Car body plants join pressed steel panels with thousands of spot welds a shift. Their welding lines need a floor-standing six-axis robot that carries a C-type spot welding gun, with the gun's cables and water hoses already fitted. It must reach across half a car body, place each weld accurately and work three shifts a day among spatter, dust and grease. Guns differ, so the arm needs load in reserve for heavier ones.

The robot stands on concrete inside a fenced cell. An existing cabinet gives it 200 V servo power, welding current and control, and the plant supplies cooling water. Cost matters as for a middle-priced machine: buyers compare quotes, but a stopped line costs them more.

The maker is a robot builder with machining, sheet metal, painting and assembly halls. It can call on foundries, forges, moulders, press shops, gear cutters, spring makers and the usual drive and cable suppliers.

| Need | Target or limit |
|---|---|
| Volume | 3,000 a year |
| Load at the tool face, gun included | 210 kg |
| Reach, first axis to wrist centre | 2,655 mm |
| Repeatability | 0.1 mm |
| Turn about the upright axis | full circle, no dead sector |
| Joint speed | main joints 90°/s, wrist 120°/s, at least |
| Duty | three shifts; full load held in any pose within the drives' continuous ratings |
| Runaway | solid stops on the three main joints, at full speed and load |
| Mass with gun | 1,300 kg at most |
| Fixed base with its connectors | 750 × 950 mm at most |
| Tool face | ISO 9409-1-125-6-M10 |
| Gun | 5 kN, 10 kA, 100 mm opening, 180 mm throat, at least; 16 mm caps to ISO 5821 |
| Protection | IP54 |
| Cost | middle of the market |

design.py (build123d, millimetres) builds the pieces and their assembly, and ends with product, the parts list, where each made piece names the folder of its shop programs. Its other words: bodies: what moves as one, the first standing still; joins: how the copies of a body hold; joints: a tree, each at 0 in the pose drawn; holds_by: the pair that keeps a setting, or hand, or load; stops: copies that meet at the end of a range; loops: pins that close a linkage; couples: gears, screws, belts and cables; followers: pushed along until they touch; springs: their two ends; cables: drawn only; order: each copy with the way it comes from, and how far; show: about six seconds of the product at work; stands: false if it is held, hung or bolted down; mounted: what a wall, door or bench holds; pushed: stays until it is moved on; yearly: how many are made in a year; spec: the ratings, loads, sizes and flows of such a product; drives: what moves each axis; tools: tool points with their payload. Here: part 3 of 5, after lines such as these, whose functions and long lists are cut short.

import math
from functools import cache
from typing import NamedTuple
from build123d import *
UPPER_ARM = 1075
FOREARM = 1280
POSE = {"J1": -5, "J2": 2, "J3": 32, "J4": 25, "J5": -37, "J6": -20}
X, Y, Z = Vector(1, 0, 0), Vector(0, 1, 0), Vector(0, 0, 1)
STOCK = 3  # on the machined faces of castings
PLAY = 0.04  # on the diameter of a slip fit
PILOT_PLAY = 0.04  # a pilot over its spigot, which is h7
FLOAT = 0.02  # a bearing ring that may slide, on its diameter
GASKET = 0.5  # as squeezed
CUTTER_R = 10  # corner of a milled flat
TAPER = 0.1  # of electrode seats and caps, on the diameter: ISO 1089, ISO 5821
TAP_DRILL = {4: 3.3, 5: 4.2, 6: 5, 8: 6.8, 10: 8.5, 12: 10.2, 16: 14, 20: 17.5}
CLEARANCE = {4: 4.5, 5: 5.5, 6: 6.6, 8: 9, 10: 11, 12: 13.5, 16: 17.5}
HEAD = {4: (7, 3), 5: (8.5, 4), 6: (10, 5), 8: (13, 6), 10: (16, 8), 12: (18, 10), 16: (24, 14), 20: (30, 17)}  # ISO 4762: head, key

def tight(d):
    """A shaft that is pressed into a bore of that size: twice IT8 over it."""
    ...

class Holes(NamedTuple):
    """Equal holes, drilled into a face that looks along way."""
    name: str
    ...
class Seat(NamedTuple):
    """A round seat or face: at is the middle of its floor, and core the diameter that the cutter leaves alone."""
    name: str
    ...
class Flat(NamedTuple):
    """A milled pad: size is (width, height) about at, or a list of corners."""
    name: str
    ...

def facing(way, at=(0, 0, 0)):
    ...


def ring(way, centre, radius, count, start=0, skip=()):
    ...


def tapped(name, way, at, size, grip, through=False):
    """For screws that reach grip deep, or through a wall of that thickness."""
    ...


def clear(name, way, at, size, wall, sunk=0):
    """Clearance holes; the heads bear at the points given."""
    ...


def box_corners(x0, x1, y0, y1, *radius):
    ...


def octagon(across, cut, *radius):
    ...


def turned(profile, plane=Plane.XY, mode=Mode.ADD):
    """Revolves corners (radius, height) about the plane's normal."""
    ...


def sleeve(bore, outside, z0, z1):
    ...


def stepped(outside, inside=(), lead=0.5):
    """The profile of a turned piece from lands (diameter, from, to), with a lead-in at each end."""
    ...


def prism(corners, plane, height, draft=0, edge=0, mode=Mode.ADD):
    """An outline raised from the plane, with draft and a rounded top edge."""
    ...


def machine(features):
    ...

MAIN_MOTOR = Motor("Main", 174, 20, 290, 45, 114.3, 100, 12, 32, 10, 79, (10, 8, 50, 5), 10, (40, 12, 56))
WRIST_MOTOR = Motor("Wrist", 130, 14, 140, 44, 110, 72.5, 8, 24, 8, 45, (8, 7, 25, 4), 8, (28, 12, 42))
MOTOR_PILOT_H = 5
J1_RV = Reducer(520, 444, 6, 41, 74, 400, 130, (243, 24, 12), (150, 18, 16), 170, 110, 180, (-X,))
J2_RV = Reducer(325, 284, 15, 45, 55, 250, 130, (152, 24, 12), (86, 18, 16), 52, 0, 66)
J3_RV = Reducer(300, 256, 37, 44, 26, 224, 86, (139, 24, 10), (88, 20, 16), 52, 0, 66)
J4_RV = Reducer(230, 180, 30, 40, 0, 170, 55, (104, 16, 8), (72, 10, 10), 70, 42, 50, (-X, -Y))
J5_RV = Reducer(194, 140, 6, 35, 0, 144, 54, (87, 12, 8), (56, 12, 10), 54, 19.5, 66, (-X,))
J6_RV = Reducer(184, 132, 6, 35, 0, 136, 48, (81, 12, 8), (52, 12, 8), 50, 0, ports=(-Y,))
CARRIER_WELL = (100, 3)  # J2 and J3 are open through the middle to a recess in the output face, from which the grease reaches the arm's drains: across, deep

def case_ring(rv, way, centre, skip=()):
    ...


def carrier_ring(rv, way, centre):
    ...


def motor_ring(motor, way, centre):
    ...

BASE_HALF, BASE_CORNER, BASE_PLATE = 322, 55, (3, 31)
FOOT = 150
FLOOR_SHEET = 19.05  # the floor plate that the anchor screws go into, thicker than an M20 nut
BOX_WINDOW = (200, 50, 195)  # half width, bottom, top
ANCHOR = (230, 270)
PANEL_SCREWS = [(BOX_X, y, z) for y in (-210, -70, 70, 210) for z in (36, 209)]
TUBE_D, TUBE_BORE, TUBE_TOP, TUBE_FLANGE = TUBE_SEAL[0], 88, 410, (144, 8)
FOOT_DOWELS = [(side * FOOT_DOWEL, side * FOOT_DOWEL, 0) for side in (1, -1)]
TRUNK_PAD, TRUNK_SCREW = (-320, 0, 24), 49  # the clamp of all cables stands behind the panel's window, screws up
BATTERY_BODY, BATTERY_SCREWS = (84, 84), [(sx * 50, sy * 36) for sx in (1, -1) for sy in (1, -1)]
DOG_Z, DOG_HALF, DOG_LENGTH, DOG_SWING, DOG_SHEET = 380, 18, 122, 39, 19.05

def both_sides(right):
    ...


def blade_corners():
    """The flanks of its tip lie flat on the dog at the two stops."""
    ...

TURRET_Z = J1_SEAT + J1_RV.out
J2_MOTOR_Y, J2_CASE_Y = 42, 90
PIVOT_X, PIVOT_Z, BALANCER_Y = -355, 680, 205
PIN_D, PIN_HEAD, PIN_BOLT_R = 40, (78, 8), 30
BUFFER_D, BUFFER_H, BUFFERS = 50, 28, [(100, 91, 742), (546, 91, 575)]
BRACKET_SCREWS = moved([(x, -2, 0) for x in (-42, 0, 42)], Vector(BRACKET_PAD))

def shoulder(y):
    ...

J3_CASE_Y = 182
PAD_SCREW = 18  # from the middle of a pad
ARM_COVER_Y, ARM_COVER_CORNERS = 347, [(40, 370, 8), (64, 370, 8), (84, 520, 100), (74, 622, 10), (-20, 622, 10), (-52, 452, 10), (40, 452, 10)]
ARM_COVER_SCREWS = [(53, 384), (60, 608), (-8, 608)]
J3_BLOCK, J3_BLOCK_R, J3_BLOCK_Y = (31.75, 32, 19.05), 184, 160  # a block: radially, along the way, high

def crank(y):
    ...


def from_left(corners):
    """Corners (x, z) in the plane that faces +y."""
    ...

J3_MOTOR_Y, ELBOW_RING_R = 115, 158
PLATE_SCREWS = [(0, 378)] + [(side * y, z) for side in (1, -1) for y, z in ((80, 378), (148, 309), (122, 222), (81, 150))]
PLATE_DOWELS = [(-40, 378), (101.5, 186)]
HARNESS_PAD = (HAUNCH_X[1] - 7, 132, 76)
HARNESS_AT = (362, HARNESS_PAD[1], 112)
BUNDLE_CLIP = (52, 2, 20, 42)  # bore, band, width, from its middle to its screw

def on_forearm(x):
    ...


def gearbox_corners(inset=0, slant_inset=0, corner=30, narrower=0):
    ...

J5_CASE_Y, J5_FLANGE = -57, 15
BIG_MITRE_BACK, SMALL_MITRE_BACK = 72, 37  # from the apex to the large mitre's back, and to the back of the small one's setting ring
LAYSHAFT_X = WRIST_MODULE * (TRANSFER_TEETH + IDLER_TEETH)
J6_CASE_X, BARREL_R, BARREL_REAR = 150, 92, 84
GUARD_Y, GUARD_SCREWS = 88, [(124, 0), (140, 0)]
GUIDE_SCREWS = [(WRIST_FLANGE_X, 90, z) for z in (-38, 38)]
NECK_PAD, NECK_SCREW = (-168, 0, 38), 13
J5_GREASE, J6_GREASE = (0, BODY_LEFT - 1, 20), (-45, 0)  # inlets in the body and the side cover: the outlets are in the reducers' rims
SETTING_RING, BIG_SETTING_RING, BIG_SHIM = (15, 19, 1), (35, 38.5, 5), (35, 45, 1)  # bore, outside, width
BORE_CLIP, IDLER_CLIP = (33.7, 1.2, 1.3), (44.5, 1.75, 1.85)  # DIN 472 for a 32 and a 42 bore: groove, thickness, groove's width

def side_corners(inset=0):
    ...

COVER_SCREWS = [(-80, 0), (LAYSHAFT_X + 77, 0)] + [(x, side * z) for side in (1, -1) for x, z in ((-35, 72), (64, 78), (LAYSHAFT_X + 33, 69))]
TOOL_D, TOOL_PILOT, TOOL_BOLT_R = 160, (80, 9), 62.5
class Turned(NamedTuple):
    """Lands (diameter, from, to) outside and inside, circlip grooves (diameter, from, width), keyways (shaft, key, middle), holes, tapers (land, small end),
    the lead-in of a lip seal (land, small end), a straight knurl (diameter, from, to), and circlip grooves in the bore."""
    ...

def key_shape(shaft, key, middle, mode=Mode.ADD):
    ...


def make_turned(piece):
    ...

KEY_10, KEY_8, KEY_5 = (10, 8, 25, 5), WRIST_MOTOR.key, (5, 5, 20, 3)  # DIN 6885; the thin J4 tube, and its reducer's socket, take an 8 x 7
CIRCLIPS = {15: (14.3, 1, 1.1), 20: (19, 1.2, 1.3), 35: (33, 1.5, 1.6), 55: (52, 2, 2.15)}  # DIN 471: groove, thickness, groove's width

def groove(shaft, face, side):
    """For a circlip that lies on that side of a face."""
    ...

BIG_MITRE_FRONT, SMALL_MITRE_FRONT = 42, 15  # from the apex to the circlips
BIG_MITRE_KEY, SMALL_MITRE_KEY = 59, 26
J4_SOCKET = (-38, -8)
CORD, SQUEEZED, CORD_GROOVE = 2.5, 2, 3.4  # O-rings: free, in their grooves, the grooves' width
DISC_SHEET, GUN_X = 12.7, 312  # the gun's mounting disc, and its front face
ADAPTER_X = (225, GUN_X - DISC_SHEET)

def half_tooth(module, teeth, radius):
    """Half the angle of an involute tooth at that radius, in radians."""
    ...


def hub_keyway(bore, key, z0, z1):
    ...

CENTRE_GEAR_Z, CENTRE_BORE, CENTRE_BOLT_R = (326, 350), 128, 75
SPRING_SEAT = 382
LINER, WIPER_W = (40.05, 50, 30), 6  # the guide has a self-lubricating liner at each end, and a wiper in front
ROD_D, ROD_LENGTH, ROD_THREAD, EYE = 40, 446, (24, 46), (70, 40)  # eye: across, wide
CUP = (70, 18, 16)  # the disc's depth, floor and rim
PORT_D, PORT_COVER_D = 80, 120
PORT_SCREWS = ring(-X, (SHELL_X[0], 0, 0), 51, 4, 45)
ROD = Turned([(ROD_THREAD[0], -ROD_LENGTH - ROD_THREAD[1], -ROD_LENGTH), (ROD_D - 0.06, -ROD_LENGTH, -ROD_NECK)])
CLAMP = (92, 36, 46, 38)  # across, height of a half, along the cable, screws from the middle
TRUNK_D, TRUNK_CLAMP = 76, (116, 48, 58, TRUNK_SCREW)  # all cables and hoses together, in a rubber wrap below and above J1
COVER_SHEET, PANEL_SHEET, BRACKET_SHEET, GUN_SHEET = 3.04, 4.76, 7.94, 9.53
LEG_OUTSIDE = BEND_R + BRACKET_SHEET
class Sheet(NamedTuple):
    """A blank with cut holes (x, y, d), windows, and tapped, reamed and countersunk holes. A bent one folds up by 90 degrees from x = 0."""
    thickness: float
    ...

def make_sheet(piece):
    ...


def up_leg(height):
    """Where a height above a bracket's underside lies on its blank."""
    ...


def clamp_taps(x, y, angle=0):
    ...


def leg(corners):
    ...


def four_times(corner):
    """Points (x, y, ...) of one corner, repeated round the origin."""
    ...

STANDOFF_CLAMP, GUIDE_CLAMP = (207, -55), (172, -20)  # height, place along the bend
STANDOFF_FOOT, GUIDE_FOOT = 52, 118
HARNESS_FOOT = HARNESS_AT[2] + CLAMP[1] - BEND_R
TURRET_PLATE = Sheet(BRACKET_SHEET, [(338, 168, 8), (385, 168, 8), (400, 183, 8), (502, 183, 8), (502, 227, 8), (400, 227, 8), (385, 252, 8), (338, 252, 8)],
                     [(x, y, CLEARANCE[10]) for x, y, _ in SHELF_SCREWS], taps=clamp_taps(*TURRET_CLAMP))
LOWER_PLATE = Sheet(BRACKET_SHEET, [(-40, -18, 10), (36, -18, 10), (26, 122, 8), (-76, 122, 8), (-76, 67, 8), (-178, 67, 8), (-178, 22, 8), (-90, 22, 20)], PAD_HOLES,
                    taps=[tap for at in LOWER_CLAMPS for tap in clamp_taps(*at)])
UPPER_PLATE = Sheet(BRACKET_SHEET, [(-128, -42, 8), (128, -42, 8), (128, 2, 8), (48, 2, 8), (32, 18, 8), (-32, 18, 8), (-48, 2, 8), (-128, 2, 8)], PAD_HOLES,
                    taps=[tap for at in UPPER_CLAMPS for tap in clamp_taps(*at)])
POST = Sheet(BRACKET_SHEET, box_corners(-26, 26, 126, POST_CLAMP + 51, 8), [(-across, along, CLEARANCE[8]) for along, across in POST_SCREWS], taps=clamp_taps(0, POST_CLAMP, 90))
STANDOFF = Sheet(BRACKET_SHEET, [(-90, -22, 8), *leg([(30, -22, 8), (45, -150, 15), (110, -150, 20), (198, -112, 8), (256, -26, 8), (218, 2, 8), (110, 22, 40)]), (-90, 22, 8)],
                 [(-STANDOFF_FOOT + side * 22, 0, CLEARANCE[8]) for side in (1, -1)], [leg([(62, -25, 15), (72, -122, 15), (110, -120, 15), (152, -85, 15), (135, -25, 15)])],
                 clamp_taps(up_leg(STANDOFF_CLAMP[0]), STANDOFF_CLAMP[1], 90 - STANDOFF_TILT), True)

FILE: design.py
GUIDE_BRACKET = Sheet(BRACKET_SHEET, [(-37, -48, 5), *leg([(120, -48, 10), (150, -70, 8), (194, -70, 8), (194, 30, 8), (120, 30, 10), (40, 48, 10)]), (-37, 48, 5)],
                      [(y - GUIDE_FOOT, z, CLEARANCE[6]) for _, y, z in GUIDE_SCREWS], [leg(box_corners(50, 135, -30, 12, 12))], clamp_taps(up_leg(GUIDE_CLAMP[0]), GUIDE_CLAMP[1], 90), True)
HARNESS_BRACKET = Sheet(BRACKET_SHEET, box_corners(-92, up_leg(HARNESS_AT[0] - HARNESS_PAD[0] + 52), -CLAMP[2] / 2, CLAMP[2] / 2, 8),
                        [(HARNESS_PAD[2] - HARNESS_FOOT + side * PAD_SCREW, 0, CLEARANCE[8]) for side in (1, -1)], taps=clamp_taps(up_leg(HARNESS_AT[0] - HARNESS_PAD[0]), 0), bent=True)
GUARD = Sheet(PANEL_SHEET, box_corners(-5, 148, -68, 68, 10), [(x, z, CLEARANCE[6]) for x, z in GUARD_SCREWS])
SIDE_COVER = Sheet(PANEL_SHEET, side_corners(1.5), [(x, z, CLEARANCE[5]) for x, z in COVER_SCREWS], taps=[(*J6_GREASE, 10)])
ARM_COVER = Sheet(COVER_SHEET, from_left(ARM_COVER_CORNERS), [(*at, CLEARANCE[6]) for at in from_left(ARM_COVER_SCREWS)])
NECK_PLATE = Sheet(COVER_SHEET, box_corners(-22, 22, -22, 22, 9), [(0, side * NECK_SCREW, CLEARANCE[5]) for side in (1, -1)])
STOP_DOG = Sheet(DOG_SHEET, [(-DOG_HALF, -DOG_LENGTH, 4), (DOG_HALF, -DOG_LENGTH, 4), (DOG_HALF, DOG_HALF - 1, 17.5), (-DOG_HALF, DOG_HALF - 1, 17.5)], [(0, 0, 16.5)])
STOP_BLADE = Sheet(DOG_SHEET, blade_corners())
TRUNK_FOOT, TRUNK_HEIGHT = -TRUNK_CLAMP[1] - LEG_OUTSIDE, 150  # the cables twist over the 0.75 m between the two clamps
TRUNK_BRACKET = Sheet(BRACKET_SHEET, box_corners(-34, up_leg(TRUNK_HEIGHT + 20), -60, 60, 8), [(at.Y - TRUNK_FOOT, at.X, CLEARANCE[8]) for at in BRACKET_SCREWS],
                      [leg(box_corners(45, TRUNK_HEIGHT - 30, -30, 30, 12))], [(up_leg(TRUNK_HEIGHT), side * TRUNK_SCREW, 8) for side in (1, -1)], True)
PORT_COVER = Sheet(COVER_SHEET, octagon(PORT_COVER_D, 34, 50), [(p.Y, p.Z, CLEARANCE[6]) for p in PORT_SCREWS])
FLOOR_ANCHORS = [(197, 197), (197, 297), (297, 197)]  # each corner is held down by three countersunk M16 anchors of the floor
FLOOR_TIE = (160, 205)  # from J1 to the edges of the bars that make one plate of the four corner pads
FLOOR_PAD = [(FLOOR_TIE[1], BASE_HALF - FOOT, 10), (BASE_HALF, BASE_HALF - FOOT, 8), (BASE_HALF, BASE_HALF, BASE_CORNER), (BASE_HALF - FOOT, BASE_HALF, 8), (BASE_HALF - FOOT, FLOOR_TIE[1], 10)]
FLOOR_PLATE = Sheet(FLOOR_SHEET, four_times(FLOOR_PAD), windows=[four_times([(FLOOR_TIE[0], FLOOR_TIE[0], 90)])], taps=four_times([(*ANCHOR, 20), (*ANCHOR[::-1], 20)]),
                    reams=[(x, y, 12) for x, y, _ in FOOT_DOWELS], sunk=four_times([(*at, CLEARANCE[16], 33) for at in FLOOR_ANCHORS]))
PANEL_Z = 122
SOCKET_PITCH, SOCKET_LEVERS = 72, 57  # leaves 15 between the locking levers, and 29 between the hoods
SOCKETS = {name: -174 + k * SOCKET_PITCH for k, name in enumerate(("signals", "J1 J4", "gun", "J2 J5", "J3 J6"))}
UNIONS = [(180, 28), (180, -28)]  # cooling water in and out
SOCKET_BODY, SOCKET_SCREWS = (35, 112), [(sx * 16, sy * 65) for sx in (1, -1) for sy in (1, -1)]  # size 24B bulkhead housing, fixed on 130 x 32
PANEL = Sheet(PANEL_SHEET, box_corners(-224, 224, -98, 98, 10), [(y, PANEL_Z - z, CLEARANCE[6]) for _, y, z in PANEL_SCREWS] + [(*at, 16.5) for at in UNIONS],
              [box_corners(y - w / 2 - 0.5, y + w / 2 + 0.5, -h / 2 - 0.5, h / 2 + 0.5, 3) for y in SOCKETS.values() for w, h in [SOCKET_BODY]],
              [(y + a, b, 4) for y in SOCKETS.values() for a, b in SOCKET_SCREWS])
PANEL_GASKET = Sheet(2, PANEL.corners, PANEL.holes[:len(PANEL_SCREWS)], [box_corners(-BOX_WINDOW[0], BOX_WINDOW[0], PANEL_Z - BOX_WINDOW[2], PANEL_Z - BOX_WINDOW[1], 20)])
GEARBOX_GASKET = Sheet(GASKET, gearbox_corners(1, 1), [(*at, CLEARANCE[8]) for at in PLATE_SCREWS + PLATE_DOWELS], [gearbox_corners(27, 23)])
COVER_GASKET = Sheet(GASKET, SIDE_COVER.corners, SIDE_COVER.holes, [box_corners(-70, LAYSHAFT_X + 70, -70, 70, 69)])


def make_gear_case_gasket():
    return make_sheet(GEARBOX_GASKET)


def make_wrist_gasket():
    return make_sheet(COVER_GASKET)


def make_panel_gasket():
    return make_sheet(PANEL_GASKET)


def make_floor_plate():
    return make_sheet(FLOOR_PLATE)


def make_turret_clamp_plate():
    return make_sheet(TURRET_PLATE)


def make_lower_clamp_plate():
    return make_sheet(LOWER_PLATE)


def make_upper_clamp_plate():
    return make_sheet(UPPER_PLATE)


def make_elbow_post():
    return make_sheet(POST)


def make_forearm_standoff():
    return make_sheet(STANDOFF)


def make_guide_bracket():
    return make_sheet(GUIDE_BRACKET)


def make_harness_bracket():
    return make_sheet(HARNESS_BRACKET)


def make_wrist_guard():
    return make_sheet(GUARD)


def make_wrist_cover():
    return make_sheet(SIDE_COVER)


def make_arm_cover():
    return make_sheet(ARM_COVER)


def make_neck_plate():
    return make_sheet(NECK_PLATE)


def make_stop_blade():
    return make_sheet(STOP_BLADE)


def make_stop_dog():
    return make_sheet(STOP_DOG)


def make_trunk_bracket():
    return make_sheet(TRUNK_BRACKET)


def make_port_cover():
    return make_sheet(PORT_COVER)


def make_connector_panel():
    return make_sheet(PANEL)


# ---------------------------------------------------------------- gun (origin on the wrist centre, x out of the flange)
ADAPTER_R = (119, 33, 100)  # rear disc, neck, front disc
ADAPTER_DISC = 15
BACK_BAR, ARM_BAR, HORN_HEIGHT, SHIM = (120.65, 25.4), (95.25, 38.1), 50.8, 3  # flat bars as drawn
BACK_X, BACK_Z, GUN_HALF = (GUN_X, GUN_X + BACK_BAR[1]), (-395, 100), BACK_BAR[0] / 2
ELECTRODE_X, TIP_Z, TIP_GAP, GUN_STROKE = 655, -610, 2, 118
OVERTRAVEL = 20  # of the actuator past new caps, for their wear and the arm's spring
ACTUATOR_Z, ROD_END_Z, HOLDER_Z = (-305, -100, 0), -430, -525
SHANK_D, SHANK_SEAT, SHANK_FREE, CAP = 16, 16, 65, (20, 12, 9)  # cap, ISO 5821: length, seat, its depth
FIXED_X, FIXED_TOP, FIXED_HALF = (BACK_X[1] + SHIM, BACK_X[1] + SHIM + ARM_BAR[0]), -200, ARM_BAR[1] / 2
HORN_Z = (TIP_Z - TIP_GAP - CAP[0] - SHANK_FREE - HORN_HEIGHT, TIP_Z - TIP_GAP - CAP[0] - SHANK_FREE)
ADAPTER_SCREWS = [(sy * 35, sz * 76) for sy in (1, -1) for sz in (1, -1)]
DISC_SCREWS = [(side * y, z) for side in (1, -1) for y, z in ((88, 0), (83, 29), (83, -29))]  # beside the frame, so that the gun comes off whole
DISC_DOWELS = [(0, 88), (0, -80)]
MOUNTING_DISC = Sheet(DISC_SHEET, octagon(2 * ADAPTER_R[2], 58.6, ADAPTER_R[2] - 3), [(*at, CLEARANCE[10]) for at in DISC_SCREWS], taps=[(*at, 12) for at in ADAPTER_SCREWS], reams=[(*at, 8.03) for at in DISC_DOWELS])
GUN_CLAMP = (BACK_X[0], 0, -168)
HOSE_AT, CLIP_AT = (372, 27), (356, -480)  # x and y of the hoses down the fixed arm; x and z of their clips' screws
HOSE_BORE, HOSE_D = 6, 10  # the electrodes' hoses, with tails of that bore at both ends
EDGE_SCREWS = [(sum(BACK_X) / 2, z) for z in (-5, -50, -110)]
TRANSFORMER_SCREWS = [(375, -8), (490, -8), (375, -112), (510, -112)]
UPPER_SCREWS, LOWER_SCREWS = ([(x, z) for x in (595, 665) for z in rows] for rows in ((-128, -178), (-228, -282)))
SPACER_SCREWS = [(410, -258), (410, -312)]
FIXED_SCREWS = [(0, z) for z in (-233, -285, -365)]
HORN_SCREWS = [(x, 0) for x in (352, 376, 400, 424)]  # 40 kN each keeps the joint, which is made with contact paste, shut at the peak force
HORN_PLATE = Sheet(BRACKET_SHEET, box_corners(*FIXED_X, -FIXED_HALF, FIXED_HALF, 3), [(*at, CLEARANCE[12]) for at in HORN_SCREWS])  # spreads the heads' load on the copper
BUSHED, COLLAR = {10: 13.5, 12: 15.5}, 3  # holes for screws in insulating bushes, and the bushes' collars
HEAVY_WASHERS = {10: (10.5, 25, 4), 12: (13, 30, 6)}  # DIN 7349: preloads of 35 and 50 kN put 100 MPa on the collars
# In the welding circuit each M10 is drawn to 20 kN on a conical spring washer, DIN 6796, over a heavy washer: 50 MPa on the copper
SPRING_WASHER, SPRING_WASHER_H = (10.5, 23, 2.5), 2.6  # as fitted: it is 3.2 high when free
WASHER_STACK = HEAVY_WASHERS[10][2] + SPRING_WASHER_H
SHUNT_W, SHUNT_T = 60, 10  # the shunt is a hundred loose copper foils of 0.1, bent up and press-welded into a lug at each end
LUG_TOE, LUG_HEEL, LUG_LEG, LUG_BEND = 15, 26, 25, 3  # a lug: from its screw to the two ends of its palm, the height of its leg, its inside radius
LUG_SLOT = box_corners(-LUG_TOE - 0.1, LUG_HEEL, -SHUNT_W / 2, SHUNT_W / 2, CUTTER_R)  # its wall at the toe keeps the lug from turning
SPACER_D, SPACER_WASHER = 38, 2
TERMINAL_X, TERMINAL_Z = (388, 500), -168  # the transformer's secondary, and its screws
LINK_SCREWS = [(TERMINAL_X[0], z) for z in (TERMINAL_Z, FIXED_TOP - 18)]
ARM_LINK = Sheet(GUN_SHEET, box_corners(TERMINAL_X[0] - 20, TERMINAL_X[0] + 20, FIXED_TOP - 36, TERMINAL_Z + 18, 4), [(*at, CLEARANCE[10]) for at in LINK_SCREWS])
SIDE_PLATE = Sheet(GUN_SHEET, [(BACK_X[0] + 0.5, 15, 6), (512, 15, 12), (575, -105, 25), (685, -105, 8), (685, -198, 8), (530, -198, 30), (410, -146, 30), (BACK_X[0] + 0.5, -146, 6)],
                   [(x, z, CLEARANCE[10]) for x, z in EDGE_SCREWS + TRANSFORMER_SCREWS + UPPER_SCREWS], [[(424, -42, 8), (482, -42, 8), (508, -88, 8), (424, -88, 8)]])
TIE_PLATE = Sheet(GUN_SHEET, [(390, -232, 8), (560, -206, 40), (685, -206, 8), (685, -302, 8), (560, -302, 40), (390, -342, 8)],
                  [(*at, CLEARANCE[10]) for at in LOWER_SCREWS] + [(*at, BUSHED[10]) for at in SPACER_SCREWS])
ARM_SHIM = Sheet(SHIM, box_corners(-24, 24, BACK_Z[0], FIXED_TOP + 5, 3), [(y, z, BUSHED[12]) for y, z in FIXED_SCREWS])
SPACER_LENGTH = GUN_HALF - FIXED_HALF - SPACER_WASHER
SPACER = Turned([(SPACER_D, 0, SPACER_LENGTH)], [(CLEARANCE[10], 0, SPACER_LENGTH)])
# Water comes in behind each electrode, runs down a tube to the cap, and back round the tube
WATER_BORE, WATER_TUBE = 8, (4, 5, 108)  # tube: bore, outside, length
FEED_PORT, TUBE_SEAT, RETURN_PORT = 41, 37, 23.5  # from the mouth of the shank's seat
HOLDER_D, HOLDER_LUG = 28, (-9, 0, ROD_END_Z - 22)
TAPER_GRIP, TAPER_SPARE = 0.02, 2  # a taper is drawn driven home; what then stands out of its seat


def electrode_seat(way, mouth, half, sink=()):
    """The shank's taper seat and its water ways."""
    return [Holes("shank seat", way, [mouth], SHANK_D - 2, RETURN_PORT + 2.5, mouth=SHANK_D), Holes("tube seat", way, [mouth], WATER_TUBE[1] - 0.03, FEED_PORT + 4, reamed=True),
            *[Holes("water port", side, [Vector(mouth) - way * depth + side * half], TAP_DRILL[6], half - 1, 6, 9, sink) for side, depth in ((Y, FEED_PORT), (-Y, RETURN_PORT))]]


HOLDER = Turned([(HOLDER_D, HOLDER_Z, ROD_END_Z), (tight(20), ROD_END_Z, ROD_END_Z + 30)],
                holes=[*electrode_seat(-Z, (0, 0, HOLDER_Z), 13, (10, 2)), Flat("lug slot", -X, HOLDER_LUG, [(y, x, r) for x, y, r in LUG_SLOT], 6), tapped("lug screw", -X, [HOLDER_LUG], 10, 23, True)])
SHANK_FOOT = (SHANK_D + TAPER_GRIP + TAPER * TAPER_SPARE, -SHANK_SEAT, TAPER_SPARE)
SHANK_TIP = (CAP[1] + TAPER_GRIP + TAPER * TAPER_SPARE, SHANK_FREE - TAPER_SPARE, SHANK_FREE + CAP[2] - 1)
SHANK = Turned([SHANK_FOOT, (SHANK_D + 2, SHANK_FOOT[2], 20), (SHANK_D, 20, SHANK_TIP[1]), SHANK_TIP], [(WATER_BORE, SHANK_FOOT[1], SHANK_TIP[2])],
               tapers=[(SHANK_FOOT, SHANK_FOOT[1]), (SHANK_TIP, SHANK_TIP[2])])


@cache
def adapter_casting():
    (x0, x1), (rear, neck, front) = ADAPTER_X, ADAPTER_R
    with BuildPart() as casting:
        turned([(0, x0 - STOCK), (rear, x0 - STOCK), (rear, x0 + ADAPTER_DISC - 3, 4), (neck, x0 + ADAPTER_DISC + 4, 12), (neck, x1 - ADAPTER_DISC - 4, 12), (front, x1 - ADAPTER_DISC, 4),
                (front, x1 + STOCK), (0, x1 + STOCK)], facing(X))
    return casting.part


ADAPTER_CUTS = [
    Seat("flange face", -X, (ADAPTER_X[0], 0, 0), 2 * ADAPTER_R[0] + 4, STOCK + 3),
    Seat("insulator pilot", -X, (ADAPTER_X[0] + 5, 0, 0), TOOL_PILOT[0], 5, fit=True, solid=True),
    Holes("dowel holes", -X, ring(X, (ADAPTER_X[0], 0, 0), TOOL_BOLT_R, 2, 90), 10, 11, reamed=True),
    Seat("gun face", X, (ADAPTER_X[1], 0, 0), 2 * ADAPTER_R[2] + 4, STOCK + 3),
    Holes("tool screws", X, ring(X, (ADAPTER_X[0] + ADAPTER_DISC, 0, 0), TOOL_BOLT_R, 6), BUSHED[10], ADAPTER_DISC + 1, sink=(29, ADAPTER_X[1] - ADAPTER_X[0] - ADAPTER_DISC)),
    tapped("disc screws", X, [(ADAPTER_X[1], y, z) for y, z in DISC_SCREWS], 10, 17.5, True),
    Holes("disc dowels", X, [(ADAPTER_X[1], y, z) for y, z in DISC_DOWELS], 8, 11, reamed=True),
]


def make_gun_adapter():
    with BuildPart() as adapter:
        add(adapter_casting())
        machine(ADAPTER_CUTS)
    return adapter.part


class Bar(NamedTuple):
    """A squared bar between two corners, with its holes."""
    low: tuple
    high: tuple
    holes: list


BACK_PLATE = Bar((BACK_X[0], -GUN_HALF, BACK_Z[0]), (BACK_X[1], GUN_HALF, BACK_Z[1]), [
    clear("adapter screws", X, [(BACK_X[0] + 13, y, z) for y, z in ADAPTER_SCREWS], 12, 13, 13),
    tapped("clamp screws", -X, ring(X, GUN_CLAMP, CLAMP[3], 2, 90), 8, BACK_BAR[1], True),
    Holes("fixed arm screws", X, [(BACK_X[1], y, z) for y, z in FIXED_SCREWS], BUSHED[12], BACK_BAR[1] + 1),
    *[tapped("side plate screws", way, [Vector(x, 0, z) + way * GUN_HALF for x, z in EDGE_SCREWS], 10, 21) for way in (Y, -Y)]])
FIXED_ARM = Bar((FIXED_X[0], -FIXED_HALF, HORN_Z[1]), (FIXED_X[1], FIXED_HALF, FIXED_TOP), [
    tapped("back plate screws", -X, [(FIXED_X[0], y, z) for y, z in FIXED_SCREWS], 12, 23),
    tapped("tie plate screws", Y, [(x, FIXED_HALF, z) for x, z in SPACER_SCREWS], 10, 2 * FIXED_HALF, True),
    clear("link bolt", Y, [(x, FIXED_HALF, z) for x, z in LINK_SCREWS[1:]], 10, 2 * FIXED_HALF),
    tapped("horn screws", -Z, [(x, y, HORN_Z[1]) for x, y in HORN_SCREWS], 12, 23),
    tapped("hose clip screws", Y, [(CLIP_AT[0], FIXED_HALF, CLIP_AT[1])], 6, 10), tapped("hose clip screws", -Y, [(CLIP_AT[0], -FIXED_HALF, CLIP_AT[1])], 6, 10)])
HORN = Bar((FIXED_X[0], -FIXED_HALF, HORN_Z[0]), (ELECTRODE_X + 18, FIXED_HALF, HORN_Z[1]), [
    clear("arm screws", -Z, [(x, y, HORN_Z[0]) for x, y in HORN_SCREWS], 12, HORN_HEIGHT),
    *electrode_seat(Z, (ELECTRODE_X, 0, HORN_Z[1]), FIXED_HALF)])
STOP_BLOCK = Bar((-J3_BLOCK[0] / 2, -J3_BLOCK[1] / 2, 0), (J3_BLOCK[0] / 2, J3_BLOCK[1] / 2, J3_BLOCK[2]), [clear("screw", Z, [(0, 0, 10)], 8, 10, 10)])


def make_bar(piece):
    (x0, y0, z0), (x1, y1, z1) = piece.low, piece.high
    with BuildPart() as bar:
        prism(box_corners(x0, x1, y0, y1), Plane.XY.offset(z0), z1 - z0)
        machine(piece.holes)
    return bar.part


def make_gun_back_plate():
    return make_bar(BACK_PLATE)


def make_fixed_arm():
    return make_bar(FIXED_ARM)


def make_horn():
    return make_bar(HORN)


def make_stop_block():
    return make_bar(STOP_BLOCK)


def make_horn_plate():
    return make_sheet(HORN_PLATE)


def make_mounting_disc():
    return make_sheet(MOUNTING_DISC)


def make_gun_side_plate():
    return make_sheet(SIDE_PLATE)


def make_gun_tie_plate():
    return make_sheet(TIE_PLATE)


def make_arm_shim():
    return make_sheet(ARM_SHIM)


def make_arm_link():
    return make_sheet(ARM_LINK)


def make_arm_spacer():
    return make_turned(SPACER)


def make_electrode_holder():
    return make_turned(HOLDER)


def make_electrode_shank():
    return make_turned(SHANK)


# ---------------------------------------------------------------- bought pieces
def make_screw(size, length):
    """ISO 4762."""
    head, key = HEAD[size]
    with BuildPart() as screw:
        turned([(0, -length), (size / 2 - 0.6, -length), (size / 2, 0.6 - length), (size / 2, 0), (head / 2, 0), (head / 2, 0.9 * size), (head / 2 - 0.1 * size, size), (0, size)])
        with BuildSketch(Plane.XY.offset(size)):
            RegularPolygon(key / 2, 6, major_radius=False)
        extrude(amount=-0.55 * size, mode=Mode.SUBTRACT)
    return screw.part


def make_set_screw(size, length):
    """ISO 4026."""
    with BuildPart() as screw:
        turned(stepped([(size, -length, 0)], lead=0.6))
        with BuildSketch():
            RegularPolygon(size / 4, 6, major_radius=False)
        extrude(amount=-0.6 * size, mode=Mode.SUBTRACT)
    return screw.part


def make_hexagon(across, height, profile=(), bore=0):
    """A nut, nipple or fitting: a hexagon on z = 0, with its turned parts and its bore."""
    with BuildPart() as part:
        with BuildSketch():
            RegularPolygon(across / 2, 6, major_radius=False)
        extrude(amount=height)
        if profile:
            turned(profile)
        if bore:
            Hole(bore / 2)
    return part.part


def make_key(key):
    with BuildPart() as part:
        key_shape(0, key, 0)
    return part.part


def make_circlip(shaft):
    d, thick, _ = CIRCLIPS[shaft]
    wide = 0.6 + 0.09 * shaft
    with BuildPart() as clip:
        with BuildSketch():
            with Locations((0, 0.2 * wide)):
                Circle(d / 2 + 0.8 * wide)
            with Locations((0, -d / 2 - 0.5 * wide)):
                RectangleRounded(4 * wide, 2 * wide, 0.4 * wide)
            Circle(d / 2, mode=Mode.SUBTRACT)
            Rectangle(wide, d, align=(Align.CENTER, Align.MAX), mode=Mode.SUBTRACT)
            with Locations(*[(side * 1.25 * wide, -d / 2 - 0.75 * wide) for side in (1, -1)]):
                Circle(0.3 * wide, mode=Mode.SUBTRACT)
        extrude(amount=thick)
    return clip.part


def make_bore_circlip(size=BORE_CLIP):
    d, thick, _ = size
    with BuildPart() as clip:
        with BuildSketch():
            Circle(d / 2)
            with Locations((0, -0.6)):
                Circle(d / 2 - 2.3, mode=Mode.SUBTRACT)
            with Locations(*[(side * 5, 3.5 - d / 2) for side in (1, -1)]):
                Circle(2.4)
                Circle(1, mode=Mode.SUBTRACT)
            Rectangle(6, d, align=(Align.CENTER, Align.MAX), mode=Mode.SUBTRACT)
        extrude(amount=thick)
    return clip.part


def make_collar_bush(bore, outside, length, collar, thick=COLLAR):
    """Its collar stands on z = 0."""
    return make_round(stepped([(outside, -length, 0), (collar, 0, thick)], [(bore, -length, thick)], 0.3))


def make_shunt_lug():
    inside = LUG_HEEL - SHUNT_T
    section = [(-LUG_TOE, 0), (LUG_HEEL, 0, LUG_BEND + SHUNT_T), (LUG_HEEL, LUG_LEG), (inside, LUG_LEG), (inside, SHUNT_T, LUG_BEND), (-LUG_TOE, SHUNT_T)]
    with BuildPart() as lug:
        prism(section, Plane.XZ.offset(-SHUNT_W / 2), SHUNT_W)
        machine([clear("screw", Z, [(0, 0, SHUNT_T)], 10, SHUNT_T)])
    return lug.part


BEARINGS = {6002: (15, 32, 9), 6004: (20, 42, 12), 6902: (15, 28, 7), 6807: (35, 47, 7), 3807: (35, 47, 10), 6911: (55, 80, 13)}


def raceway(number, play=0):
    bore, outside, width = BEARINGS[number]
    r = (bore + 0.32 * (outside - bore) + play) / 2
    return [(r, width), (r, 0.7 * width), (r + 0.8, 0.5 * width), (r, 0.3 * width), (r, 0)]


def make_inner_ring(number):
    bore, _, width = BEARINGS[number]
    return make_round([(bore / 2, 0), (bore / 2, width), *raceway(number)])


def make_outer_ring(number):
    _, outside, width = BEARINGS[number]
    return make_round([(outside / 2, 0), (outside / 2, width), *raceway(number, 0.1)])


def make_shaft_seal(shaft, outside, width):
    r, h = shaft / 2, (outside - shaft) / 2
    case = [(0.93, 0), (1, 0.1), (1, 0.9), (0.93, 1), (0.72, 1), (0.72, 0.28)]
    lip = [(0.3, 0.28), (0.3, 0.95), (0.23, 0.95), (0, 0.72), (0.2, 0.28), (0.22, 0)]
    return make_round([(r + a * h, b * width) for a, b in case] + [(r + a * width, b * width) for a, b in lip])


def make_spring_washer():
    bore, outside, thick = SPRING_WASHER
    return make_round([(outside / 2, 0), (outside / 2, thick), (bore / 2, SPRING_WASHER_H), (bore / 2, SPRING_WASHER_H - thick)])


def make_rod_wiper():
    """Its lip looks along +z."""
    rod, seat = ROD.outside[1][0] / 2, LINER[1] / 2
    return make_round([(rod + 0.6, 0), (seat, 0), (seat, WIPER_W), (seat - 2, WIPER_W), (seat - 2.5, 3), (rod + 0.8, WIPER_W - 0.5), (rod, WIPER_W - 0.5), (rod + 0.6, 3)])


def make_o_ring(radius):
    with BuildPart() as part:
        Torus(radius, CORD / 2)
    return part.part


def o_ring_groove(radius, z0):
    turned(sleeve(2 * radius - CORD_GROOVE, 2 * radius + CORD_GROOVE, z0, z0 + SQUEEZED), mode=Mode.SUBTRACT)


def motor_zones(motor):
    """Behind the flange: the front of the winding, its rear, and the rear of the brake"""
    return -motor.flange - 8, -0.7 * motor.length, -motor.length + 12


def make_motor_housing(motor):
    front, stack, rear = motor_zones(motor)
    half = motor.square / 2
    with BuildPart() as housing:
        prism(octagon(motor.square, 0.05 * motor.square), facing(-Z), motor.flange)
        for across, z0, z1, edge in ((motor.square, 0, 0.3 * motor.length, 0), (motor.square - 3, 0, -stack, 0), (motor.square, -stack, motor.length, 3)):  # end bell, laminations, end bell
            prism(octagon(across, 0.293 * across, 4), facing(-Z).offset(z0), z1 - z0, edge=edge)
        turned([(0, 0), (motor.pilot / 2, 0), (motor.pilot / 2, MOTOR_PILOT_H - 0.5), (motor.pilot / 2 - 0.5, MOTOR_PILOT_H), (0, MOTOR_PILOT_H)])
        socket, pad = facing(X, power_socket(motor)), motor.plug[0] / 2 + 5
        prism(box_corners(-pad, pad, -pad, pad, 3), socket.offset(-12), 12)
        turned(sleeve(0, motor.plug[0], 0, motor.plug[1]), socket)
        turned(sleeve(0, 2 * half - 12, rear, front), mode=Mode.SUBTRACT)
        turned(sleeve(0, motor.shaft + 8.06, -motor.length, MOTOR_PILOT_H), mode=Mode.SUBTRACT)
        o_ring_groove(motor.pilot / 2 + 4, -SQUEEZED)
        machine([clear("flange screws", Z, motor_ring(motor, Z, (0, 0, 0)), motor.bolt, motor.flange)])
    return housing.part


def power_socket(motor):
    return Vector(motor.square / 2 + 10, 0, -motor.length + 35)


def encoder_socket(motor):
    return Vector(44, 0, -motor.length - 29)


def make_motor_stator(motor):
    front, rear, _ = motor_zones(motor)
    with BuildPart() as stator:
        turned(stepped([(motor.square - 26, rear, rear + 16), (motor.square - 12, rear + 16, front - 16), (motor.square - 26, front - 16, front)], [(0.56 * motor.square, rear, front)], 3))
    return stator.part


def make_motor_rotor(motor):
    front, rear, _ = motor_zones(motor)
    journal = motor.shaft + 8
    with BuildPart() as rotor:
        turned(stepped([(12, -motor.length - 14, -motor.length + 1), (journal, -motor.length + 1, rear), (journal + 10, rear, rear + 16), (0.56 * motor.square - 2, rear + 16, front - 16),
                        (journal + 10, front - 16, front - 0.05), (journal, front - 0.05, motor.shoulder), (motor.shaft, motor.shoulder, motor.end)]))
        key_shape(*motor_keyway(motor), Mode.SUBTRACT)
        machine([tapped("end thread", Z, [(0, 0, motor.end)], motor.end_screw, 20)])
    return rotor.part


def motor_keyway(motor):
    return motor.shaft, motor.key, (motor.shoulder + motor.end) / 2


def make_motor_brake(motor):
    _, front, rear = motor_zones(motor)
    with BuildPart() as brake:
        turned(stepped([(motor.square - 14, rear, front - 10), (motor.square - 40, front - 10, front - 0.05)], [(motor.shaft + 8.1, rear, front - 0.05)]))
    return brake.part


def make_motor_encoder(motor):
    """The absolute encoder in its red cap."""
    z, r = -motor.length, min(motor.square / 2 - 2, 66)
    with BuildPart() as encoder:
        turned([(6.1, z), (r, z), (r - 2, z - 15, 4), (42, z - 16, 2), (39, z - motor.cap, 5), (0, z - motor.cap), (0, z - 15), (6.1, z - 15)])
        turned([(0, -10), (11, -10), (11, 0), (8, 0), (8, 8), (0, 8)], facing(X, encoder_socket(motor)))
    return encoder.part


def make_plug(thread, deep, length):
    """A keyed round plug with a threaded coupling ring."""
    r = thread / 2
    with BuildPart() as plug:
        turned([(r, 0), (r + 3, 0), (r + 3, deep + 6), (r, deep + 8), (r - 2, length), (0, length), (0, deep + 1), (r, deep + 1)])
    return plug.part


def collar(rv):
    """Where the main bearings hold the carrier in the case: diameter, from, to."""
    return rv.carrier_d + 8, 10, rv.flange + rv.nose - 10


def case_seal_r(rv):
    return rv.spigot_d / 2 - SQUEEZED + CORD / 2


def case_ports(rv):
    sunk, across = (8.5, 18) if rv is J1_RV else (0.5, 15)  # the plug of J1 passes the stop blade
    return [Holes("grease port", way, [way * (rv.outside / 2 - sunk) + Z * rv.flange / 2], TAP_DRILL[10], (rv.outside - collar(rv)[0]) / 2 + 0.5 - sunk, 10, 10, (across, sunk + 0.5)) for way in rv.ports]


def make_reducer_case(rv):
    d, z0, z1 = collar(rv)
    end, mouth = rv.flange + rv.nose, min(rv.carrier_d, rv.spigot_d - 12)
    lands = [(rv.spigot_d, -rv.spigot, 0), (rv.outside, 0, rv.flange), (rv.spigot_d, rv.flange, end)]
    bolts = case_ring(rv, Z, (0, 0, 0))
    with BuildPart() as case:
        turned(stepped([land for land in lands if land[2] > land[1]], [(mouth + 0.1, -rv.spigot, z0 - 0.05), (d + 0.1, z0 - 0.05, z1 + 0.05), (rv.carrier_d + 0.1, z1 + 0.05, end)]))
        turned(sleeve(rv.spigot_d - 2 * SQUEEZED, rv.spigot_d + 2, -4.6, -1.2), mode=Mode.SUBTRACT)
        machine([tapped("case screws", -Z, bolts, rv.case_bolts[2], 20) if rv is J1_RV else clear("case screws", -Z, bolts, rv.case_bolts[2], rv.flange), *case_ports(rv)])
    return case.part

def make_reducer_carrier(rv):
    d, z0, z1 = collar(rv)
    mouth, grip = min(rv.carrier_d, rv.spigot_d - 12), input_collar(rv)
    room = [(rv.input_d / 2 + 0.05, 0), (rv.input_d / 2 + 0.05, grip[0] - 0.05), (rv.input_d / 2 + 4.05, grip[0] - 0.05), (rv.input_d / 2 + 4.05, grip[1] + 0.05), (rv.bore / 2, grip[1] + 0.05)]
    if rv in (J2_RV, J3_RV):  # their input gears come in on the motors' shafts
        room = [(rv.input_d / 2 + 4.5, 0), (rv.input_d / 2 + 4.5, rv.out - CARRIER_WELL[1]), (CARRIER_WELL[0] / 2, rv.out - CARRIER_WELL[1])]
    with BuildPart() as carrier:
        turned([*stepped([(mouth, 0, z0), (d, z0, z1), (rv.carrier_d, z1, rv.out)])[:-2], (room[-1][0], rv.out), *room[::-1]])
        if rv.face_seal:
            o_ring_groove(rv.face_seal, rv.out - SQUEEZED)
        if rv is J6_RV:  # the room of the lay shaft's mitre gear
            turned(sleeve(0, 2 * SMALL_MITRE_BACK, 0, 7), mode=Mode.SUBTRACT)
        if rv is J1_RV:
            turned(sleeve(0, TUBE_FLANGE[0] + 8, rv.out - 18, rv.out), mode=Mode.SUBTRACT)
            machine([clear("carrier screws", -Z, carrier_ring(rv, Z, (0, 0, 22)), 16, rv.out - 22, 22)])
        else:
            machine([tapped("carrier screws", Z, carrier_ring(rv, Z, (0, 0, rv.out)), rv.carrier_bolts[2], 1.7 * rv.carrier_bolts[2])])
    return carrier.part


def input_collar(rv):
    """Where the input gear meets the crank gears."""
    return (42, 58) if rv.out > 80 else (20, 30)


def input_offset(rv):
    """From the motor's flange to the reducer's case, on J2 and J3."""
    return J2_CASE_Y - J2_MOTOR_Y if rv is J2_RV else J3_CASE_Y - J3_MOTOR_Y


def make_reducer_input(rv):
    z0, z1 = input_collar(rv)
    teeth = (rv.input_d + 8, z0, z1)
    with BuildPart() as part:
        if rv is J1_RV:
            face = TURRET_Z - CENTRE_GEAR_Z[0]
            add(make_turned(Turned([(CENTRE_BORE - PLAY, face - 10, face), (rv.input_d, face, z0), teeth], [(rv.bore, face - 10, z1)],
                                   holes=[tapped("centre gear screws", -Z, ring(Z, (0, 0, face), CENTRE_BOLT_R, 6), 8, 16)])))
        elif rv is J4_RV:
            add(make_turned(Turned([(rv.input_d, J4_SOCKET[0], z0), teeth], [(55, J4_SOCKET[0], J4_SOCKET[1] + 1), (rv.bore, J4_SOCKET[1] + 1, z1)])))
            hub_keyway(55, KEY_8, *J4_SOCKET)
        elif rv is J5_RV:
            nose, back = SMALL_MITRE_BACK + J5_CASE_Y, BIG_MITRE_BACK + BIG_SHIM[2] + J5_CASE_Y
            add(make_turned(Turned([(35, nose, back), (rv.input_d, back, z0), teeth], [(28 + FLOAT, nose, nose + 8), (rv.bore, nose + 8, z1)],
                                   [groove(35, BIG_MITRE_FRONT + J5_CASE_Y, -1)], [(35, KEY_10, BIG_MITRE_KEY + J5_CASE_Y)])))
        elif rv is J6_RV:
            apex = LAYSHAFT_X - J6_CASE_X
            add(make_turned(Turned([(15, apex + 12, apex + SMALL_MITRE_BACK), (rv.input_d, apex + SMALL_MITRE_BACK, z0), teeth],
                                   grooves=[groove(15, apex + SMALL_MITRE_FRONT, -1)], keyways=[(15, KEY_5, apex + SMALL_MITRE_KEY)])))
        else:
            start = MAIN_MOTOR.shoulder - input_offset(rv)
            add(make_turned(Turned([(rv.input_d, start, z0), teeth], [(MAIN_MOTOR.shaft, start, start + 72), (11, start + 72, z1)])))
            hub_keyway(MAIN_MOTOR.shaft, MAIN_MOTOR.key, start, start + 70)
    return part.part


BIG_MITRE = (3, 30, 16, 35, 50, 46, BIG_MITRE_FRONT + BIG_SHIM[2], BIG_MITRE_BACK, KEY_10)  # module, teeth, face, bore, hub, its end, front, back, key
SMALL_MITRE = (2.5, 20, 12, 15, 26, 19, SMALL_MITRE_FRONT + SETTING_RING[2], SMALL_MITRE_BACK - SETTING_RING[2], KEY_5)


def make_mitre_gear(module, teeth, face, bore, hub, hub_end, front, back, key):
    """Along z from the apex of its pitch cone."""
    pitch, slant = module * teeth / 2, math.sqrt(0.5)
    small = 1 - face * slant / pitch

    def on_back_cone(height, scale=1):
        return ((pitch + height * slant) * scale, (pitch - height * slant) * scale)

    heights = [h * module for h in (-1.5, -0.6, 0, 0.5, 1)]
    halves = [(pitch / slant + h) * half_tooth(module, teeth / slant, pitch / slant + max(h, -0.8 * module)) - 0.04 for h in heights]
    root = -1.25 * module
    with BuildPart() as wheel:
        heel, toe = on_back_cone(root), on_back_cone(root, small)
        turned([(bore / 2, front), (toe[0] - 1, front), toe, heel, (heel[0] - 3, heel[1] + 3), (hub / 2, heel[1] + 3), (hub / 2, back - 1), (hub_end / 2, back - 1), (hub_end / 2, back), (bore / 2, back)])
        ends = []
        for scale_by in (1, small):
            side = [(on_back_cone(h, scale_by), w * scale_by) for h, w in zip(heights, halves)]
            ends.append(Face(Wire.make_polygon([(r, w, z) for (r, z), w in side] + [(r, -w, z) for (r, z), w in side[::-1]])))
        tooth = loft(ends, ruled=True, mode=Mode.PRIVATE)
        with PolarLocations(0, teeth):
            add(tooth)
        hub_keyway(bore, key, front - 5, back)
    return wheel.part


DIAMOND_PIN, SMALL_DIAMOND_PIN = (12, 11.9, 15), (8, 7.95, 10)  # under the base, under the gun: shank, head, length of each


def make_diamond_pin(d, head, length):
    """Its head is relieved along x, toward the round dowel, and so takes the error in their distance."""
    relief = [(0.7, -7), (5, 0), (0.7, 7), (7, 7), (7, -7)]  # in twelfths of its size
    with BuildPart() as locator:
        turned(stepped([(tight(d), 0, length), (head, length, 2 * length)], lead=d / 10))
        for side in (1, -1):
            prism([(side * x * d / 12, y * d / 12) for x, y in relief], Plane.XY.offset(length), length, mode=Mode.SUBTRACT)
    return locator.part


def make_dog_pin():
    """ISO 7379 shoulder screw 16 x 20."""
    with BuildPart() as screw:
        turned(stepped([(12, -18, 0), (16, 0, 20), (24, 20, 31)]))
        with BuildSketch(Plane.XY.offset(31)):
            RegularPolygon(4, 6, major_radius=False)
        extrude(amount=-6, mode=Mode.SUBTRACT)
    return screw.part


def make_bundle_clip():
    bore, band, width, reach = BUNDLE_CLIP
    with BuildPart() as clip:
        prism([(bore / 2 + 1, -width / 2 + 1), (reach + 9, -width / 2 + 1, 8), (reach + 9, width / 2 - 1, 8), (bore / 2 + 1, width / 2 - 1)], Plane.XY.offset(-band), band)
        turned(sleeve(bore, bore + 2 * band, -width / 2, width / 2), facing(Y))
        machine([clear("screw", Z, [(reach, 0, 0)], 6, band)])
    return clip.part


def make_hose_clip():
    with BuildPart() as clip:
        reach, height = HOSE_AT[0] - CLIP_AT[0], HOSE_AT[1] - FIXED_HALF
        prism(box_corners(-7, reach + 1, -6, 6), Plane.XY, 2)
        turned(sleeve(HOSE_D, HOSE_D + 4, -6, 6), facing(Y, (reach, 0, height)))
        Hole(CLEARANCE[6] / 2)
    return clip.part


def panel_unit(body, screws, inward, outward):
    w, h = body[0] / 2, body[1] / 2
    a, b = max(screws[0][0] + 6, w + 4), max(screws[0][1] + 6, h + 4)
    prism(box_corners(-w, w, -h, h, 4), Plane.XY.offset(-inward), inward + outward)
    prism(box_corners(-a, a, -b, b, 4), Plane.XY, 4)
    machine([clear("screws", Z, [(x, y, 4) for x, y in screws], 4, 4)])


def make_panel_socket():
    with BuildPart() as socket:
        panel_unit(SOCKET_BODY, SOCKET_SCREWS, 20, 28)
        half = SOCKET_LEVERS / 2
        for end in (1, -1):  # the two locking levers, lying open on their pins
            prism(both_sides([(half, end * 79, 5), (half, end * 20), (half - 5, end * 20), (half - 5, end * 73)]), Plane.XY.offset(10), 12)
            turned(sleeve(0, 8, 1 - half, half - 1), facing(X, (0, end * 27, 16)))
        prism([(-14, -52), (8, -52), (14, -46), (14, 52), (-14, 52)], Plane.XY.offset(12), 16, mode=Mode.SUBTRACT)
    return socket.part


CELL, CELLS = (33, 61), [(sx * 18, sy * 18) for sx in (1, -1) for sy in (1, -1)]  # IEC R20


def make_battery_case():
    with BuildPart() as case:
        panel_unit(BATTERY_BODY, BATTERY_SCREWS, 62, 4)
        with Locations(*[(x, y, 4) for x, y in CELLS]):
            Hole(17.3, CELL[1])
        machine([tapped("lid screw", Z, [(0, 0, 4)], 4, 11)])
    return case.part


LID_GASKET = Sheet(1, box_corners(-42, 42, -42, 42, 6), windows=[box_corners(-36, 36, -36, 36, 12)])  # as squeezed


def make_lid_gasket():
    return make_sheet(LID_GASKET)


def make_battery_lid():
    with BuildPart() as lid:
        prism(box_corners(-42, 42, -42, 42, 6), Plane.XY, 4, edge=1.5)
        prism(box_corners(-35.5, 35.5, -35.5, 35.5, 12), facing(-Z), LID_GASKET.thickness)  # bears on the cells, and limits the gasket's squeeze
        Hole(CLEARANCE[4] / 2)
    return lid.part


def make_round(profile):
    with BuildPart() as part:
        turned(profile)
    return part.part


def side_threads(points):
    return [tapped("plate screws", way, [Vector(x, 0, z) + way * GUN_HALF for x, z in points], 10, 21) for way in (Y, -Y)]


TERMINAL_LUG = (TERMINAL_X[1], 0, TERMINAL_Z - 13)
TRANSFORMER_THREADS = [*side_threads(TRANSFORMER_SCREWS), tapped("lug screw", -Z, [TERMINAL_LUG], 10, 21)]
TAILS = {"supply": (425, 45, -150), "upper": (465, 45, -150), "lower": (445, 30, -150)}  # its water manifold: feed on the left, return on the right


def make_transformer():
    with BuildPart() as unit:
        prism(box_corners(345, 530, -GUN_HALF, GUN_HALF, 6), Plane.XY.offset(-132), 185, edge=3)
        prism(box_corners(362, 522, -56, 56, 6), Plane.XY.offset(50), 55, edge=3)
        prism(box_corners(385, 520, -52, 52, 6), Plane.XY.offset(100), 58)
        prism(box_corners(386.5, 518.5, -50.5, 50.5, 5), Plane.XY.offset(158), 2)  # the seam under the terminal box's lid
        prism(box_corners(385, 520, -52, 52, 6), Plane.XY.offset(160), 12, edge=4)
        with Locations(*[(x, y, 172) for x, y in box_corners(396, 509, -41, 41)]):
            add(make_screw(5, 10))
        turned([(0, 0), (22, 0), (22, 35), (17, 38), (15, 62), (0, 62)], facing(-X, (386, 20, 145)))
        for x in TERMINAL_X:
            prism(box_corners(x - 20, x + 20, -FIXED_HALF, FIXED_HALF), Plane.XY.offset(TERMINAL_Z - 17), 55)
        for (x, y, z), d in zip(TAILS.values(), (10, HOSE_BORE, HOSE_BORE)):
            for side in (1, -1):
                turned(sleeve(0, d, 0, 20), facing(Z, (x, side * y, z)))
        prism(LUG_SLOT, facing(-Z, TERMINAL_LUG), 5, mode=Mode.SUBTRACT)
        machine([*TRANSFORMER_THREADS, clear("link bolt", Y, [(TERMINAL_X[0], FIXED_HALF, TERMINAL_Z)], 10, 2 * FIXED_HALF)])
    return unit.part


NUT_Z, SCREW_D, SCREW_LEAD = (-225, -175), 25, 5
THRUST = (68, 22, 50)  # the screw's thrust bearing


def make_actuator_housing():
    low, step, top = ACTUATOR_Z
    x, pilot = ELECTRODE_X, (WRIST_MOTOR.pilot + PILOT_PLAY) / 2
    with BuildPart() as housing:
        prism(octagon(WRIST_MOTOR.square, 8), facing(Z, (x, 0, step)), top - step)
        prism([(575, -GUN_HALF), (x + 30, -GUN_HALF), (x + 30, -38), (x + 52, -34, 8), (x + 52, 34, 8), (x + 30, 38), (x + 30, GUN_HALF), (575, GUN_HALF)], Plane.XY.offset(low), step - low)
        turned(sleeve(0, THRUST[0] + 0.1, -THRUST[2] - 0.05, 0.05 - THRUST[1]), facing(Z, (x, 0, 0)), Mode.SUBTRACT)
        turned([(0, low), (ROD_D / 2 + 0.03, low), (ROD_D / 2 + 0.03, -6), (pilot, -6), (pilot, top), (0, top)], facing(Z, (x, 0, 0)), Mode.SUBTRACT)
        prism(box_corners(x - 25.05, x + 25.05, -25.05, 25.05), Plane.XY.offset(NUT_Z[0] - TIP_GAP - OVERTRAVEL), NUT_Z[1] - NUT_Z[0] + OVERTRAVEL + TIP_GAP + GUN_STROKE, mode=Mode.SUBTRACT)
        prism(box_corners(-24, 24, low + 45, step - 12, 5), facing(X, (x + 50, 0, 0)), 3, mode=Mode.SUBTRACT)
        machine(ACTUATOR_THREADS)
    return housing.part


ACTUATOR_THREADS = [*side_threads(UPPER_SCREWS + LOWER_SCREWS), tapped("motor screws", Z, motor_ring(WRIST_MOTOR, Z, (ELECTRODE_X, 0, 0)), 8, 11)]


def make_actuator_rod():
    with BuildPart() as rod:
        turned(sleeve(0, ROD_D, ROD_END_Z, NUT_Z[0]))
        prism(box_corners(-25, 25, -25, 25), Plane.XY.offset(NUT_Z[0]), NUT_Z[1] - NUT_Z[0])
        turned(sleeve(0, SCREW_D + 0.1, NUT_Z[0] - GUN_STROKE - 5, NUT_Z[1]), mode=Mode.SUBTRACT)
        turned(sleeve(0, 20, ROD_END_Z, ROD_END_Z + 31), mode=Mode.SUBTRACT)
    return rod.part


def make_actuator_screw():
    """Along its motor's shaft."""
    with BuildPart() as screw:
        turned(stepped([(ROD_D, WRIST_MOTOR.shoulder, THRUST[1]), THRUST, (SCREW_D, THRUST[2], -NUT_Z[0])]))
        turned(sleeve(0, WRIST_MOTOR.shaft, 0, WRIST_MOTOR.end + 1), mode=Mode.SUBTRACT)
        hub_keyway(WRIST_MOTOR.shaft, WRIST_MOTOR.key, 0, WRIST_MOTOR.end)
    return screw.part


TRUNNION_BUSH = [(PIN_D / 2, 0), (22, 0), (22, 20), (26.5, 20), (26.5, 22), (PIN_D / 2, 22)]
NIPPLE = [(0, -6), (5, -6), (5, 0), (3, 3), (2.4, 5), (3.25, 7), (3.25, 8), (1.6, 10.5), (0, 10.5)]  # DIN 71412 A
DRAIN_PLUG = [(0, -8), (5, -8), (5, 0), (7, 0), (7, 3), (0, 3)]
ACCESS_PLUG = [(0, -10), (10, -10), (10, 0), (13, 0), (13, 3), (0, 3)]
UNION = [(0, -42), (5, -42), (5, -18), (8, -18), (8, 0), (5, 8), (5, 32), (0, 32)]
DOWEL = stepped([(9.97, 0, 30)])  # a slip fit, shut in between two blind holes
NUT_INSERT = [(0, 0), (16.9, 0), (16.9, 21.5), (14.4, 28.7), (0, 28.7)]
HOSE_FITTING = [(0, -6), (3, -6), (3, 0), (HOSE_BORE / 2, 14), (0, 14)]
BUFFER = [(0, -15), (5, -15), (5, 0), (BUFFER_D / 2, 0), (BUFFER_D / 2 - 1, BUFFER_H, 4), (0, BUFFER_H)]
ELECTRODE_CAP = [(0, CAP[2] + 1.5), ((CAP[1] - TAPER * CAP[2]) / 2, CAP[2]), (CAP[1] / 2, 0), (SHANK_D / 2, 0), (SHANK_D / 2, CAP[0] - 5, 6), (3, CAP[0]), (0, CAP[0])]

# ---------------------------------------------------------------- the links' frames in the pose
ON_BASE = Pos(0, 0, FLOOR_SHEET) * Rot(0, 0, 180)
ON_TURRET = ON_BASE * Rot(0, 0, POSE["J1"])
ON_ARM = ON_TURRET * Pos(shoulder(0)) * Rot(0, POSE["J2"], 0)
ON_ELBOW = ON_ARM * Pos(0, 0, UPPER_ARM) * Rot(0, POSE["J3"], 0)
ON_WRIST = ON_ELBOW * Pos(on_forearm(FOREARM)) * Rot(POSE["J4"], 0, 0)
ON_HAND = ON_WRIST * Rot(0, POSE["J5"], 0)
ON_GUN = ON_HAND * Rot(POSE["J6"], 0, 0)
TO_CRANK = (Pos(shoulder(0)) * Rot(0, POSE["J2"], 0) * Pos(crank(0))).position - Vector(PIVOT_X, 0, PIVOT_Z)
ON_BALANCER = ON_TURRET * Pos(PIVOT_X, BALANCER_Y, PIVOT_Z) * Rot(0, -math.degrees(math.atan2(TO_CRANK.Z, TO_CRANK.X)), 0)
DISC_X = TO_CRANK.length - ROD_LENGTH
SPRING_LENGTH = SPRING_SEAT - DISC_X + CUP[0]

# ---------------------------------------------------------------- where each copy goes, in the order of assembly
PLACES, BODIES, JOINS = {}, {"base": []}, []


def point(frame, at=(0, 0, 0)):
    return list((frame * Pos(Vector(at))).position)


def direction(frame, way):
    return list((frame * Pos(way)).position - frame.position)


def on(frame, way, at=(0, 0, 0), turn=0):
    return frame * facing(way, at).location * Rot(0, 0, turn)


def place(piece, body, *locations):
    first = len(PLACES.setdefault(piece, [])) + 1
    PLACES[piece] += locations
    names = [f"{piece}-{k}" for k in range(first, first + len(locations))]
    BODIES.setdefault(body, []).extend(names)
    return names


def put(names, frame, way, travel):
    return {"put": names, "from": direction(frame, way), "travel": travel}


def fit(piece, body, location, travel, way=Z):
    """Places one copy, which comes in along its own axis."""
    return put(place(piece, body, location), location, way, travel)


def screws(size, length, body, frame, way, heads):
    return put(place(f"Screw M{size}x{length}", body, *[on(frame, way, p) for p in heads]), frame, way, length + 2)


def aside(name, steps, frame, way, travel):
    return [{"group": name, "steps": steps}, put([f"@{name}"], frame, way, travel)]


def round_corner(steps, frame, *moves):
    """The same steps for copies that sit inside a housing and leave it by further moves."""
    return [{"put": step["put"], "path": [list(Vector(step["from"]) * step["travel"]), *(direction(frame, move) for move in moves)]} for step in steps]


def flange_screws(size, length, body, frame, centre, seats, washer=0):
    """Screws between two flanges, which are brought in from the side, on washers of that thickness."""
    def stack(at):
        return [fit(f"Washer M{size}", body, on(frame, X, at), 5) for _ in range(washer > 0)] + [screws(size, length, body, frame, X, [at + X * washer])]
    return [step for at in seats for step in round_corner(stack(at), frame, (at - Vector(at.X, *centre[1:])) * 4)]


def pressed(step, into):
    JOINS.append([step["put"][0], into, "press"])
    return step


def bearing(number, seat, outer_body, inner_body, location, way, travel, on_shaft=False):
    """It is pressed into its housing, or on its shaft if the outer ring is to slide."""
    rings = place(f"Bearing {number} outer ring", outer_body, location) + place(f"Bearing {number} inner ring", inner_body, location)
    return pressed(put(rings[::-1] if on_shaft else rings, location, way, travel), seat)


def key(body, shaft_frame, shaft, size, middle):
    return fit(f"Key {size[0]}x{size[1]}x{size[2]}", body, shaft_frame * Pos(shaft / 2, 0, middle), size[3] + 0.5, X)


def circlip(shaft, body, shaft_frame, face, side):
    return fit(f"Circlip {shaft}", body, shaft_frame * Pos(0, 0, face if side > 0 else face - CIRCLIPS[shaft][1]), 12 if shaft > 40 else 5, Z * side)


def reducer(name, rv, location, case, carrier, drive, way, travel, turn=0):
    """Without a drive, its input gear comes with the motor."""
    parts = place(f"{name} reducer case", case, location) + place(f"{name} reducer carrier", carrier, location * Rot(0, 0, CARRIER_TURN[name]))
    parts += place(f"{name} reducer input", drive, location * Rot(0, 0, turn)) if drive else []
    seals = [fit(f"{name} O-ring", case, location * Pos(0, 0, -2.9), rv.spigot + 40, -Z)]
    if rv.face_seal:
        seals.append(fit(f"Face O-ring {2 * rv.face_seal}", carrier, location * Pos(0, 0, rv.out - SQUEEZED + CORD / 2), 10))
    seals += [fit(piece, case, on(location, port.way, port.at[0]), 15) for piece, port in zip(("Drain plug", "Grease nipple"), case_ports(rv)[::-1])]
    return aside(f"{name} reducer", [{"put": parts}, *seals], location, way, travel)
